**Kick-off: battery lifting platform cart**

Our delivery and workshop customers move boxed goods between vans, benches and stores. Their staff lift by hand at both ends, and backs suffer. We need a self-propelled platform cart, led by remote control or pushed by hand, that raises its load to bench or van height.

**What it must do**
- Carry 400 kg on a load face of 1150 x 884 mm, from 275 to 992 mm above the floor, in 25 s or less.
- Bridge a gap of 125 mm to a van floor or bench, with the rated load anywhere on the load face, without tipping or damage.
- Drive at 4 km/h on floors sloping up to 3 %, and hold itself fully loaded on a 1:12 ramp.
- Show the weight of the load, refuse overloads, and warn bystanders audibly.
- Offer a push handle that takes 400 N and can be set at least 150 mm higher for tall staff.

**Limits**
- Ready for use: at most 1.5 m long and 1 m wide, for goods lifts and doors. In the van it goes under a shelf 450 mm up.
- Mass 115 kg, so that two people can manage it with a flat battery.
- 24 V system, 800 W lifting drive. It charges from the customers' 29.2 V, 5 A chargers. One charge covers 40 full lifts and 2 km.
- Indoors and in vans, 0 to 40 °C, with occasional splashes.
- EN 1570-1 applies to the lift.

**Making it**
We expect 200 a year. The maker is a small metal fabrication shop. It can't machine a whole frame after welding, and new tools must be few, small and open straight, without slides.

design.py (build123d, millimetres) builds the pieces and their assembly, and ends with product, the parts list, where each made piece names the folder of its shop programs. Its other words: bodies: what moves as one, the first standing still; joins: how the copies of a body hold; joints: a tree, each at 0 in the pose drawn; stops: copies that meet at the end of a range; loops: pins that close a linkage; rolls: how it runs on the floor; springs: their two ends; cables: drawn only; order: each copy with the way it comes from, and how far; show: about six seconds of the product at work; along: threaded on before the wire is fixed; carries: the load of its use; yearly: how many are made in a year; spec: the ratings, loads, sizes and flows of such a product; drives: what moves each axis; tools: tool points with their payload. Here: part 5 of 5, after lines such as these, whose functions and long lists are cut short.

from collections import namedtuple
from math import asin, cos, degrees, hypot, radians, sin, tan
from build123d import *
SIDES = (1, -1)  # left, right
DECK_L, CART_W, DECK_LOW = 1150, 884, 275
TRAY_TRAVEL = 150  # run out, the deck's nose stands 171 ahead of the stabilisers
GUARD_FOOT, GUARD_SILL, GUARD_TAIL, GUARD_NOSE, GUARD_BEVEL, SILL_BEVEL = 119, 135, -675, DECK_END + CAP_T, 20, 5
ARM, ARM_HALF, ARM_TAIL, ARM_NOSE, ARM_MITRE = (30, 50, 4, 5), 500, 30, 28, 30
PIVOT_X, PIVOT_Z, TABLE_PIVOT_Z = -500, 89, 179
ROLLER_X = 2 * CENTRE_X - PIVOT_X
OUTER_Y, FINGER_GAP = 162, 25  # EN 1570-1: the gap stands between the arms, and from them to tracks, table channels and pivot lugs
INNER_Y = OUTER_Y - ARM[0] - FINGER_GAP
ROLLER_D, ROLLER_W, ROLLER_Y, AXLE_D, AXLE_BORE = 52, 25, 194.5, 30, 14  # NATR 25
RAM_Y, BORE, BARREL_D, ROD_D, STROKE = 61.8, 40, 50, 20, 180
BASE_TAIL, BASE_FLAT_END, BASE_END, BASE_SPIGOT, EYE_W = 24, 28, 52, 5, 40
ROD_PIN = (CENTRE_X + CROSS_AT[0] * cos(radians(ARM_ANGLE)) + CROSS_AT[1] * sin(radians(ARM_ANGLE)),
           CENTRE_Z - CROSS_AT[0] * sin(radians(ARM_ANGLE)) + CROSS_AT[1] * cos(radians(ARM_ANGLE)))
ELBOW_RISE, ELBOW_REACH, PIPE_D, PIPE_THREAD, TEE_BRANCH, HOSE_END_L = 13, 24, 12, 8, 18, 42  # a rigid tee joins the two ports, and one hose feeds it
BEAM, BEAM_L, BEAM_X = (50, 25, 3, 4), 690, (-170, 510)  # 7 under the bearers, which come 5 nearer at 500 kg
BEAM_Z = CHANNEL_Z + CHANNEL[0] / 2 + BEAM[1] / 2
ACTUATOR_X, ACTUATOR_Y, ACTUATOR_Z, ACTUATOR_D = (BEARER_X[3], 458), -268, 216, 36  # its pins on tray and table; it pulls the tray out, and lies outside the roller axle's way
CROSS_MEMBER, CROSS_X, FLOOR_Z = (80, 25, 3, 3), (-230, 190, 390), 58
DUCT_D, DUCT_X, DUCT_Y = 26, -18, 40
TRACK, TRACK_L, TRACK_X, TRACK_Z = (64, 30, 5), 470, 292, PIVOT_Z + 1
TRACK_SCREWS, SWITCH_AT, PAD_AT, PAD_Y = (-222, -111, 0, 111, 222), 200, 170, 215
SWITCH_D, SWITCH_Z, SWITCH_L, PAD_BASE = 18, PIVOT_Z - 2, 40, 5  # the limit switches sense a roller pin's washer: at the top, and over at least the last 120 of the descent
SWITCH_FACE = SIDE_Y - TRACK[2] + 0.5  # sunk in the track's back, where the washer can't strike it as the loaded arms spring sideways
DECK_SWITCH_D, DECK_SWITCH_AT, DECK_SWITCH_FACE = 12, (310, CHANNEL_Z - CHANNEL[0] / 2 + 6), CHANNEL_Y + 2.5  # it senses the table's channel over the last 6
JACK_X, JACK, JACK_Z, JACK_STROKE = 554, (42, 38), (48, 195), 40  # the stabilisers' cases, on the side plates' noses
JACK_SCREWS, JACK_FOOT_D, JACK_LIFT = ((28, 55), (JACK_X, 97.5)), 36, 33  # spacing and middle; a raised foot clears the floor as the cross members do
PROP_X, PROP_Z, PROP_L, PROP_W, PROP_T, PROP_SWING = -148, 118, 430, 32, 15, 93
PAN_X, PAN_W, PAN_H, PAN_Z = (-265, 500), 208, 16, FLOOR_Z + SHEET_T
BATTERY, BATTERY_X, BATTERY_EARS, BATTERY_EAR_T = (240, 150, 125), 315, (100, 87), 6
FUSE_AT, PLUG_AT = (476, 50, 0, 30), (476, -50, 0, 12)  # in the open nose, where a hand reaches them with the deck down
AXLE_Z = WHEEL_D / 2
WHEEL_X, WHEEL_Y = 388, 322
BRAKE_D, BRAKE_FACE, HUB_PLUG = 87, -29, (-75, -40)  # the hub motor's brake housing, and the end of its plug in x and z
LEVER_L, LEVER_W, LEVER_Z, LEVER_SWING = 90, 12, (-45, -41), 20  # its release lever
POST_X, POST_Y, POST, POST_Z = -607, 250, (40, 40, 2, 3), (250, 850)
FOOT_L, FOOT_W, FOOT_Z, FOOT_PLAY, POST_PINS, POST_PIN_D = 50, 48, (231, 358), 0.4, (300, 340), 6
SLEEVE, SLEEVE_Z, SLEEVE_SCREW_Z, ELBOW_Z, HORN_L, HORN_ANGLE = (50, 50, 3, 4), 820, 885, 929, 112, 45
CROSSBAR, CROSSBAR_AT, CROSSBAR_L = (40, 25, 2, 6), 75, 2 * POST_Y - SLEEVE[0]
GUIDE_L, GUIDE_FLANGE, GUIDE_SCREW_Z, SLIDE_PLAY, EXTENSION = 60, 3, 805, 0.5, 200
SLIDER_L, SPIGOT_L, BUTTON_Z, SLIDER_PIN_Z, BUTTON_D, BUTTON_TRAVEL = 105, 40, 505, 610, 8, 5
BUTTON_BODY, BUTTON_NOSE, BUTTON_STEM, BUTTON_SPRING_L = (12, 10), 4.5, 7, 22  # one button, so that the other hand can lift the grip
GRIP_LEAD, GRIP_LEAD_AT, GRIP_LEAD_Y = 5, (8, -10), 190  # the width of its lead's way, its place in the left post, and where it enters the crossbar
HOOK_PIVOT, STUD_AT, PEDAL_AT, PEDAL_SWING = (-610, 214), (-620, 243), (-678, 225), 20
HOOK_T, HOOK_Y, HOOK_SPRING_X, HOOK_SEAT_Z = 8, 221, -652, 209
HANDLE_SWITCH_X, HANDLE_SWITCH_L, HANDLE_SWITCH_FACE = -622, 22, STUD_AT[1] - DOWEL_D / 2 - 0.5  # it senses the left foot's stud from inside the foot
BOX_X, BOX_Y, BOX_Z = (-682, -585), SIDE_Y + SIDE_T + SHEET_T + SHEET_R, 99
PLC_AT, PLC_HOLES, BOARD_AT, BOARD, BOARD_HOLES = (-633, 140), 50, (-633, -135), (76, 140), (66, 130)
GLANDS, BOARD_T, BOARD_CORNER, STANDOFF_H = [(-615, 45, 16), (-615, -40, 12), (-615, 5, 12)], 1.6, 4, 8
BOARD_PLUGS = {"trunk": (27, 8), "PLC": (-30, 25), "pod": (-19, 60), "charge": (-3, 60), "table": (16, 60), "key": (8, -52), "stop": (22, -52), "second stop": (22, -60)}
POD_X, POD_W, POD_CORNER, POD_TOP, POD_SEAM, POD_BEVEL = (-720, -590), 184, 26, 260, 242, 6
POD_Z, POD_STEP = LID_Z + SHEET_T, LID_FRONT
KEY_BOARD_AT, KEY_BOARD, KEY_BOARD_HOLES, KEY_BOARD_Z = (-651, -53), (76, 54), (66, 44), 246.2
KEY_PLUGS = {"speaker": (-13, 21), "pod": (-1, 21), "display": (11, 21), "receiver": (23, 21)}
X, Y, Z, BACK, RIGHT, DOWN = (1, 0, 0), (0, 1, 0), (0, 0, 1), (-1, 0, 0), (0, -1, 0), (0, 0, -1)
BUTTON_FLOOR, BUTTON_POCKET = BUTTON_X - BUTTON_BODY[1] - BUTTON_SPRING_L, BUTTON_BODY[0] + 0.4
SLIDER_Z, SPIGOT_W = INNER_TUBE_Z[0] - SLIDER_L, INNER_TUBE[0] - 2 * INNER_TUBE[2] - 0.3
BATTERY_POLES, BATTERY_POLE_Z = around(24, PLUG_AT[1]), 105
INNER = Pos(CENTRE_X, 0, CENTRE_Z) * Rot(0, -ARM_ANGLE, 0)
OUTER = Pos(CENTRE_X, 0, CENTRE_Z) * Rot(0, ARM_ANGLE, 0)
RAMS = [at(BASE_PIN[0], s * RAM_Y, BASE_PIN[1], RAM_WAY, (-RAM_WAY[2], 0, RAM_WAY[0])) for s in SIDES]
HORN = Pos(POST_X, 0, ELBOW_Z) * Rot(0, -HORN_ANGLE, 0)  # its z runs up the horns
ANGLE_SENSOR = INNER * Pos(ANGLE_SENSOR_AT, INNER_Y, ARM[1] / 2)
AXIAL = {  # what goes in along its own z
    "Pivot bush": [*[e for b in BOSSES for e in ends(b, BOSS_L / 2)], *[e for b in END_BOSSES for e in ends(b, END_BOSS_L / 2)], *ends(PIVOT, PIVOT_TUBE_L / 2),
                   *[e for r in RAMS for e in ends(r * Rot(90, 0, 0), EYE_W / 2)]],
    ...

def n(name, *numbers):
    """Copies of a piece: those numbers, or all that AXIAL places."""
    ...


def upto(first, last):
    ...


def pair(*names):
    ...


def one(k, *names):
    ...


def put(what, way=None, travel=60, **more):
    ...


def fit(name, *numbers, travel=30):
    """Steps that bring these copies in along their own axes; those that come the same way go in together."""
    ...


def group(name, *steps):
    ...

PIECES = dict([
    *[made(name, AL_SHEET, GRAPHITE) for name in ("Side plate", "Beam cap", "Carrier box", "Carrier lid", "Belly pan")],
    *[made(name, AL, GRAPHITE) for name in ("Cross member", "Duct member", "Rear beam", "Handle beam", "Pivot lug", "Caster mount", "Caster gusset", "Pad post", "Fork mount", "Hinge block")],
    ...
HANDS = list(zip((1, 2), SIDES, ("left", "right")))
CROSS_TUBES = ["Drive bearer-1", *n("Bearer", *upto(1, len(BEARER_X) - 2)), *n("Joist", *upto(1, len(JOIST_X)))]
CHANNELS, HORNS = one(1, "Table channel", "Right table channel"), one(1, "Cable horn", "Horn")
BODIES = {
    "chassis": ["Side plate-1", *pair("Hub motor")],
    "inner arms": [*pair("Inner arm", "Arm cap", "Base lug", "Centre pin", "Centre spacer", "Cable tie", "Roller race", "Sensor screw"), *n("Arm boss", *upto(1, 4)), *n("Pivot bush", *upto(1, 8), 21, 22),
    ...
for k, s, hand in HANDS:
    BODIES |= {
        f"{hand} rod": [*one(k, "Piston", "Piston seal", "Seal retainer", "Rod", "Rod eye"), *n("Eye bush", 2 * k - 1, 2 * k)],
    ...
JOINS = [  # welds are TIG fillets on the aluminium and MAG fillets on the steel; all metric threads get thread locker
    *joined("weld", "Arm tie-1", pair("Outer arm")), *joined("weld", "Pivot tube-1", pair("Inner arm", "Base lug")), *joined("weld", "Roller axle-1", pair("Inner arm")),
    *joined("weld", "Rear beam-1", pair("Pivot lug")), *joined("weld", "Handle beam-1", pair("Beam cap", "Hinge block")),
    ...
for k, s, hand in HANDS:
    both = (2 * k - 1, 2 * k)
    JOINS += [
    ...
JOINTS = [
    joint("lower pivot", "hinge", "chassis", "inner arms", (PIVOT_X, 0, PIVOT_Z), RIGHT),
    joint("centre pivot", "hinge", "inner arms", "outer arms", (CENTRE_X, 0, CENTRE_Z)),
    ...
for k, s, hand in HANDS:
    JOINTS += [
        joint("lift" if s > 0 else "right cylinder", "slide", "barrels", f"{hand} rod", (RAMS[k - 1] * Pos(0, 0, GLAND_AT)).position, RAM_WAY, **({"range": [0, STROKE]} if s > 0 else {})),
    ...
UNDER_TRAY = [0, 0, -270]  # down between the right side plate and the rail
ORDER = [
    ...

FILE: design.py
    group("handle", put("Crossbar-1"), put(HORNS[0], Y), put(HORNS[1], RIGHT), put(pair("Sleeve"), DOWN), *fit("Horn cap"), put("Grip switch-1", DOWN), put(pair("Sleeve adapter"), DOWN, 110),
          put(pair("Inner tube"), DOWN, 110), *fit("Sleeve screw", travel=60), put(pair("Post guide"), DOWN, 280), put(pair("Slider"), DOWN, 60),
          *fit("Slider pin", travel=45), put("Button spring-1", X, 45), put("Height button-1", X, 45),
          put("@left post", DOWN, 380, aside={"Height button-1": [-BUTTON_TRAVEL, 0, 0]}), put("@right post", DOWN, 380), *fit("Guide screw"),
          put(pair("Handle foot"), DOWN, 130), *fit("Post pin", travel=60)),
    put("@handle", Z, 80), *fit("Hinge pin", travel=60), *fit("Latch dowel", 3, 4, travel=65),
    group("tray", put("Left rail-1"), put("Rear bearer-1", RIGHT), put("Right rail-1", RIGHT), put(CROSS_TUBES, Z), *fit("Beam nut", 5, 6), put(["Middle trim-1", *pair("End trim")], BACK),
          put("Wear strip-1", RIGHT, 25), put("Wear strip-2", Y, 25), *fit("Trim screw"), put(n("Bay cover", *upto(1, 4)), DOWN), put("Deck cover-1", Z), *fit("Deck screw", travel=35), put(["Left front guard-1", "Right front guard-1"], X, 200),
          *fit("Guard screw", 3, 4, 5, 6, travel=100), *fit("Stop pin", 3, 4, travel=50), put("Left accent-1", Y), put("Right accent-1", RIGHT)),
    put("@tray", X, 1200), *[step for k, s, hand in HANDS for step in (
        group(f"{hand} rear guard", put(f"{hand.title()} rear guard-1"), put(f"Guard core-{k}", (0, -s, 0))), put(f"@{hand} rear guard", BACK, 160))],
    *fit("Guard screw", 1, 2, travel=60), *fit("Core screw"),
    *fit("Stop pin", 1, 2, travel=50), put("Tray bracket-1", path=[[-40, 0, 0], UNDER_TRAY]), *fit("Bracket screw"),
    put("Actuator pin-1", path=[[0, -30, 0], UNDER_TRAY]), put(n("Cable tie", *upto(1, 4)), in_place="tied")]


def lead(d, *corners, finish="black rubber"):
    """A cable along these corners, each rounded to its least bend. A body's name holds for the corners after it."""
    body, stations = "chassis", []
    for c in corners:
        if isinstance(c, str):
            body = c
        else:
            stations.append((body, Vector(c)))
    ways = [(b[1] - a[1]).normalized() for a, b in zip(stations, stations[1:])]
    through = [(*stations[0], ways[0])]
    for (body, corner), before, after in zip(stations[1:], ways, ways[1:]):
        setback = 3.3 * d * tan(radians(before.get_angle(after)) / 2)
        through += [(body, corner - before * setback, before), (body, corner + after * setback, after)] if setback > 1 else [(body, corner, after)]
    through.append((*stations[-1], ways[-1]))
    return {"d": d, "finish": finish, "through": [[b, [round(v, 1) for v in p], [round(v, 3) for v in w]] for b, p, w in through]}


def on(frame, *point):
    return tuple((frame * Pos(*point)).position)


def plugged(name, height):
    """A cable's last two corners, straight down into its socket on the driver board, or up into the key board."""
    (x, y), (u, v), z = (BOARD_AT, BOARD_PLUGS[name], BOX_Z + STANDOFF_H + BOARD_T) if height < POD_Z else (KEY_BOARD_AT, KEY_PLUGS[name], KEY_BOARD_Z)
    return (x + u, y + v, height), (x + u, y + v, z)


RED, DUCT_AT, DUCT_Z, UNDER = "red rubber", CROSS_X[1] + DUCT_X, FLOOR_Z - 14, -ARM[1] / 2 - 3.5
GRIP_WAY = (POST_X + GRIP_LEAD_AT[0], POST_Y + GRIP_LEAD_AT[1])
PLUG_X, POLE_X, POLE_Z, HUB_LEAD_Y = PLUG_AT[0], BATTERY_X + BATTERY[0] / 2 + 12, PAN_Z + BATTERY_POLE_Z, WHEEL_Y + HUB_PLUG[1]


def switch_lead(lane, y, *start):
    """From a switch or the stabiliser on the left side plate, through the duct member to the junction box."""
    x, dz = DUCT_AT + lane, lane / 3 + (y - DUCT_Y) / 2
    return lead(3, *start, (x, start[-1][1], start[-1][2]), (x, y, start[-1][2]), (x, y, 74), (140, 36, 73 + dz), (14, 36, 73 + dz), (-30, 56 + dz, 96.5), (-85, 56 + dz, 96.5), (-105, 58 + dz, 108),
                (-135, 58 + dz, 108), (-135, 62 + dz, 90))


# Supply rails and what hangs on them
#   24 V power, 60 A: battery, battery plug, main fuse, main contactor; from there the pump contactor with the pump motor (35 A), and the traction driver (2 x 25 A peak); 6 mm2.
#       Pulling the plug isolates the battery, and its socket takes an outside one, which raises the deck, lifts the stabilisers and frees the brakes if the cart's own has failed
#   Minus: one black lead from the battery plug to the traction driver and the pump motor, and one to the fuse block's bus bar, which takes the control and the charging return
#   24 V control, 5 A: fuse block, junction box, trunk (4 x 1 mm2 for supply and charge, each with its return; 0.34 mm2 for coils and signals), driver board, key switch, PLC
#   Stop button: its first contact cuts the main contactor, the tray actuator, the stabilisers and the PLC's outputs, and the brakes fall in; its second cuts the pump contactor and the lowering valve
#   Pump contactor and lowering valve: each between two switches, the PLC's hold-to-run output above and a driver board output below, which the PLC reads back before each move
#   5 V, 0.5 A: regulator on the driver board; key board, display, receiver and speaker by the pod cable, whose RS-485 pair goes on to the PLC's port
#   Tray actuator, 1.5 A: its own driver, supplied behind the stop button by the table cable (5 x 0.34 mm2)
#   Stabilisers, 2 x 0.75 A: their own drivers, supplied behind the stop button from the junction box (4 x 0.34 mm2), the right one from the left
#   Hub motors, their Hall sensors, brakes and lever switches: traction driver, by one cable each (3 x 2.5 mm2 and 8 x 0.14 mm2) through the duct member to the motor's plug
#   Pressure sensor, limit, deck, handle and grip switches, arm angle sensor: PLC inputs. Tilt sensor, digitisers with the load cells, tray actuator, stabilisers, traction driver: CAN
#   The deck switch is also wired from the junction box to the traction driver's creep input, by a core of the CAN lead; open or broken, it sets creep speed
#   Charge socket, 29.2 V 5 A: driver board, trunk, 7.5 A fuse and minus bus bar in the fuse block, the battery's protection board
# Interlocks
#   Pump, tray, stabilisers and traction run one at a time, and each only while a key is held, but for the stabilisers' way down on parking. A brake lever that is held blocks them all
#   Lowering halts at the front limit switch, while table and chassis are still 25 apart; after a spoken warning and 3 s, a fresh press lets it down to the deck switch
#   The cart moves only with the tray home and both stabilisers up, and at 4 km/h only with the deck down on its pads.
#       With the deck any higher it creeps at 0.1 m/s and 0.2 m/s2, and not at all over 3 degrees of lean or with the load's centre more than 150 off the deck's middle
#   Parked for 3 s, the cart warns and sets both stabilisers. It lifts them, and moves, only with less than 40 kg aboard, or with the load's centre within 150 of the deck's middle
#   To push the cart, the grip switch is held: the traction driver lifts both brakes and checks the wheels at the same speeds. Let go, or stopped by the button, the brakes fall in
CABLES = [
    *[lead(5, (POLE_X, y, POLE_Z), (PLUG_X, y, POLE_Z), (PLUG_X, y, 130), finish=finish) for y, finish in zip(BATTERY_POLES, ("black rubber", RED))],
    lead(5, (PLUG_X, -28, 75), (PLUG_X, 5, 75), finish=RED), lead(5, (PLUG_X, -28, 88), (PLUG_X, 5, 88)),  # plus to the fuses, minus to the bus bar
    lead(5, (458, 85, 90), (200, 85, 90), (150, 64, 142), (114, 64, 142), (114, 64, 120), finish=RED),
    lead(5, (96, 66, 120), (96, 66, 142), (54, 64, 142), (54, 64, 120), finish=RED),
    lead(5, (36, 64, 120), (36, 64, 184), (85, 16, 184), (85, 16, 157), finish=RED),
    lead(5, (85, -16, 157), (85, -16, 180), (72, -62, 180), (72, -62, 135)),
    lead(5, (97, 61, 120), (97, 61, 170), (97, -64, 170), (97, -64, 135), finish=RED),
    lead(5, (162, -80, 110), (400, -84, 110), (440, -92, 85), (PLUG_X, -92, 75), (PLUG_X, -72, 75)),
    lead(6, (-110, 82, 64), (-85, 82, 64), (-40, 92, 64), (135, 92, 64), (185, 81, 79), (458, 81, 79)),  # control supply and charging, each with its return
    lead(4, (-120, 76, 90), (-120, 76, 120), (-78, 76, 120)),  # lowering valve
    lead(4, (-110, 76, 80), (-71, 76, 80)),  # pressure sensor
    lead(3, (-110, 66, 65), (20, 66, 65)), lead(3, (70, 66, 65), (80, 66, 65)),  # contactor coils
    lead(4, (-170, 62, 63), (-215, 62, 63), (-215, -76, 63), (22, -76, 63)), lead(3, (126, -43, 68), (126, -20, 68)),  # CAN and creep input to the traction driver, CAN on to the tilt sensor
    *[lead(9, (126 - 11 * s, -64, 135), (126 - 11 * s, -64, 168), (DUCT_AT, s * 33, 168), (DUCT_AT, s * 33, DUCT_Z - 3), (DUCT_AT, s * HUB_LEAD_Y, DUCT_Z - 3), (240, s * HUB_LEAD_Y, AXLE_Z),
           (WHEEL_X + HUB_PLUG[0], s * HUB_LEAD_Y, AXLE_Z)) for s in SIDES],  # hub motors
    switch_lead(-6, DUCT_Y + 5.5, (JACK_X - JACK[0] / 2, 254, 62), (505, 254, 62), (470, 246, 39), (240, 246, 39), (215, 246, 39)),  # left stabiliser
    lead(3, *[(x, s * y, z) for s in SIDES for x, y, z in ((JACK_X - JACK[0] / 2, 250, 54), (505, 250, 54), (470, 250, 42), (CROSS_X[2], 250, 42))[::s]]),  # on to the right one, through the cross member
    *[switch_lead(lane, DUCT_Y - 2, (x, SWITCH_FACE + SWITCH_L, SWITCH_Z), (x, 282, SWITCH_Z), (x, 282, 52), (x + away, 250, DUCT_Z))
      for x, away, lane in ((TRACK_X - SWITCH_AT, 20, -8), (TRACK_X + SWITCH_AT, -20, 8))],  # limit switches
    switch_lead(6.5, DUCT_Y + 3, (DECK_SWITCH_AT[0], DECK_SWITCH_FACE + SWITCH_L, DECK_SWITCH_AT[1]), (DECK_SWITCH_AT[0], 290, DECK_SWITCH_AT[1]), (285, 268, 125), (285, 268, 92), (262, 252, 50)),
    lead(3, (HANDLE_SWITCH_X, POST_Y, HANDLE_SWITCH_FACE - HANDLE_SWITCH_L), (HANDLE_SWITCH_X, POST_Y, 180), (-620, 199, 180), (-620, 199, 141)),  # handle switch
    lead(3, "grip", on(HORN, -CROSSBAR[1] / 2, GRIP_LEAD_Y, CROSSBAR_AT), on(HORN, 0, GRIP_LEAD_Y, CROSSBAR_AT), on(HORN, 0, GRIP_WAY[1], CROSSBAR_AT), (*GRIP_WAY, ELBOW_Z), (*GRIP_WAY, SLIDER_Z - 5),
         "handle", (*GRIP_WAY, POST_PINS[1] + 15), (*GRIP_WAY, POST_PINS[0] - 15), "chassis", (*GRIP_WAY, FOOT_Z[0] - 4), (*GRIP_WAY, 182), (-595, 199, 182), (-595, 199, 141)),  # grip switch, coiled under the slider
    lead(9, (-170, 74, 76), (-262, 74, 76), (-390, 45, 44), (-615, 45, 44), (-615, 45, 146), *plugged("trunk", 146)),  # trunk
    lead(3, (-612, 49, 112), (-612, 49, 130), (-612, 77, 130)),  # its sensor branch
    lead(5, (-668, 77, 130), *plugged("PLC", 130)),  # PLC to driver board
    lead(4, (-607, 139, 155.5), *plugged("stop", 155.5)), lead(4, (-607, 139, 160), *plugged("second stop", 160)),  # stop button
    lead(4, (-618, 194, 157), (-627, 165, 157), *plugged("key", 157)),  # key switch
    lead(5, *plugged("pod", 225)[::-1], (-652, -3, 195), (-652, -3, 140), *plugged("pod", 140)),  # pod
    lead(4, (-654, 67, 186), (-652, 4, 186), (-652, 4, 132), *plugged("charge", 132)),  # charge socket
    lead(2, (-640, -5, 251), (-640, -5, 232), *plugged("display", 232)),  # display
    lead(2, (-618, 0, 208), (-628, 0, 208), *plugged("receiver", 228)),  # receiver
    *[lead(2, (-687, 0, 178 + dz), (-675, 0, 178 + dz), (-658 - dz, -20, 180 + dz), (-660 - dz, -30, 195), *[(x - dz, y, z) for x, y, z in plugged("speaker", 232)], finish=finish)
      for dz, finish in ((1, RED), (-1.2, "black rubber"))],  # speaker
    lead(4, (-650, 77, 130), (-650, 40, 130), (-615, 5, 130), (-615, 5, 56), (-531, 5, 56), (-531, 5, 125), "inner arms", (-500, 60, 125), (-470, INNER_Y, 127), on(ANGLE_SENSOR, -24, 0, 7)),
    lead(5, *plugged("table", 130)[::-1], (-615, -40, 130), (-615, -40, 56), (-540, -40, 56), "inner arms", (-470, -40, 56), on(INNER, -385, -INNER_Y, UNDER - 3),
         on(INNER, -300, -INNER_Y, UNDER), on(INNER, 0, -INNER_Y, UNDER), "outer arms", on(OUTER, 0, -OUTER_Y, UNDER), on(OUTER, -420, -OUTER_Y, UNDER), on(OUTER, -463, -135, UNDER),
         on(OUTER, -463, -135, 42), "table", (-440, -216, 214), (-245, -216, 214), (-245, -20, BEAM_Z), (-215, -20, BEAM_Z)),  # table cable, up the arms
    lead(5, (-215, 20, BEAM_Z), (-240, 20, BEAM_Z), (-240, 200, 218), (-240, 236, 218), (-212, 236, 203), (-130, 236, 203), (-110, 236, 218), (-85, 216, 216), (440, 216, 213), (440, 20, BEAM_Z),
         (465, 20, BEAM_Z)),
    *[lead(3, (x - 34, s * 37, BEAM_Z + 7), (x - 34, s * 80, BEAM_Z + 7), (x - 28, s * 120, BEAM_Z + 7), (x - 28, s * 355, BEAM_Z + 7), (x - 15, s * 355, BEAM_Z + 7))
      for x in BEAM_X for s in SIDES],  # load cells
    lead(5, (476, -37, ACTUATOR_Z), (476, -216, ACTUATOR_Z), (420, -216, ACTUATOR_Z), (420, ACTUATOR_Y + ACTUATOR_D / 2, ACTUATOR_Z)),  # tray actuator
    lead(11, "barrels", on(AXIAL["Hose end"][0], 0, 0, HOSE_END_L), on(AXIAL["Hose end"][0], 0, 0, HOSE_END_L + 74), "chassis", (-285, 0, 140), (-215, -60, 73),
         on(AXIAL["Hose end"][1], 0, 0, HOSE_END_L))]  # pressure hose, with a loop for the lift

product = {
    "name": "Battery scissor-lift platform cart",
    "yearly": 200,
    "pieces": PIECES,
    "bodies": BODIES,
    "joins": JOINS,
    "joints": JOINTS,
    # the right rollers run in their channels as the left ones do
    "loops": [{"between": ["chassis", "track roller 3"], "type": "slot", "along": list(X), "at": [ROLLER_X, ROLLER_Y + ROLLER_W / 2, PIVOT_Z], "axis": list(Y)},
              {"between": ["table", "track roller 1"], "type": "slot", "along": list(X), "at": [ROLLER_X, ROLLER_Y + ROLLER_W / 2, TABLE_PIVOT_Z], "axis": list(Y)},
              *[{"between": [f"{hand} rod", "outer arms"], "at": [ROD_PIN[0], s * RAM_Y, ROD_PIN[1]], "axis": list(Y)} for k, s, hand in HANDS]],
    "stops": [{"joint": "lift", "at": 0, "between": ["Table channel-1", "Rest pad-1"]}, {"joint": "lift", "at": STROKE, "between": ["Piston-1", "Gland-1"]},
              *[{"joint": "tray push", "at": end, "between": ["Actuator rod-1", "Tray actuator-1"]} for end in (0, TRAY_TRAVEL)],
              *[{"joint": f"{hand} foot", "at": end, "between": one(k, "Stabiliser foot", "Stabiliser")} for k, s, hand in HANDS for end in (0, JACK_STROKE)],
              *[{"joint": f"{hand} brake release", "at": a * LEVER_SWING, "between": one(k, "Brake lever", "Hub motor")} for k, s, hand in HANDS for a in (-1, 1)],
              {"joint": "service prop", "at": 0, "between": ["Service prop-1", "Prop stop-1"]}, {"joint": "service prop", "at": PROP_SWING, "between": ["Service prop-1", "Prop stop-2"]},
              *[{"joint": "pedal", "at": end, "between": ["Hook-1", "Handle beam-1"]} for end in (0, PEDAL_SWING)],
              {"joint": "handle fold", "at": 0, "between": ["Handle foot-1", "Hinge block-1"]}, {"joint": "handle fold", "at": 90, "between": ["Sleeve-1", "Deck cover-1"]},
              {"joint": "handle extension", "at": 0, "between": ["Sleeve adapter-1", "Post guide-1"]}, {"joint": "handle extension", "at": EXTENSION, "between": ["Slider-1", "Post guide-1"]},
              *[{"joint": "button", "at": end, "between": one(1, "Height button", other)} for end, other in ((0, "Post"), (-BUTTON_TRAVEL, "Slider"))]],
    "springs": [*[{"copy": f"Pedal spring-{k}", "from": ["chassis", [HOOK_SPRING_X, s * HOOK_Y, POD_Z]], "to": ["pedal", [HOOK_SPRING_X, s * HOOK_Y, HOOK_SEAT_Z]]} for k, s, hand in HANDS],
                {"copy": "Button spring-1", "from": ["grip", [POST_X + BUTTON_FLOOR, POST_Y, BUTTON_Z]], "to": ["button", [POST_X + BUTTON_FLOOR + BUTTON_SPRING_L, POST_Y, BUTTON_Z]]}],
    "drives": [
        {"joint": "lift", "by": ["Barrel-1", "Piston-1"], "rated": 32500, "peak": 40200, "speed": 9, "brake": True},
        # 500 kg at 3 degrees of lean asks 400 N; the brake is its self-locking screw
        {"joint": "tray push", "by": ["Tray actuator-1", "Actuator rod-1"], "rated": 500, "peak": 600, "speed": 20, "brake": True},
        # a stabiliser only sets its foot on the floor; the load then stands on its self-locking screw
        *[{"joint": f"{hand} foot", "by": one(k, "Stabiliser", "Stabiliser foot"), "rated": 300, "peak": 400, "speed": 20, "brake": True} for k, s, hand in HANDS],
        # 2 N m at the rotor, 5:1, 4 km/h; for floors to 3 % when loaded. The brakes hold 667 N, 1.5 times the pull on a ramp of 1:12
        *[{"joint": f"{hand} front wheel", "by": one(k, "Hub motor", "Wheel hub"), "rated": 10, "peak": 25, "speed": 850, "brake": True} for k, s, hand in HANDS]],
    "tools": [{"on": "Deck cover-1", "at": [0, 0, DECK_LOW], "payload_kg": 400}],
    "rolls": {"along": list(X), "wheels": [[f"{hand} {end} wheel", f"{piece}-{k}"] for k, s, hand in HANDS for end, piece in (("front", "Tyre"), ("rear", "Caster wheel"))]},
    "cables": CABLES,
    "order": ORDER,
    "carries": [{"on": ["Deck cover-1"], "newtons": 4900}],
    "show": [{"move": {"roll": 400}, "seconds": 1.1}, {"move": {"left foot": JACK_LIFT, "right foot": JACK_LIFT}, "seconds": 0.3}, {"move": {"lift": STROKE}, "seconds": 1.6},
             {"move": {"tray push": TRAY_TRAVEL}, "seconds": 0.7}, {"move": {"tray push": 0}, "seconds": 0.6}, {"move": {"lift": 0}, "seconds": 1.1},
             {"move": {"left foot": 0, "right foot": 0}, "seconds": 0.3}, {"move": {"pedal": PEDAL_SWING}, "seconds": 0.3}, {"move": {"handle fold": 90}, "seconds": 1}],
    "spec": {"size": [GUARD_NOSE - POD_X[0], CART_W, 1028], "volts": 24, "watts": 800,
             "loads": [{"in": "Barrel-1", "bar": 180}, {"on": "Crossbar-1", "newtons": 400, "way": list(X)}],
             "flows": [{"of": "oil", "bar": 160, "in": list(on(AXIAL["Hose end"][0], 0, 0, HOSE_END_L - 2)), "out": list(on(ram, 0, 0, BASE_END)), "bore": 4} for ram in RAMS],
             "grams": 115000},
}
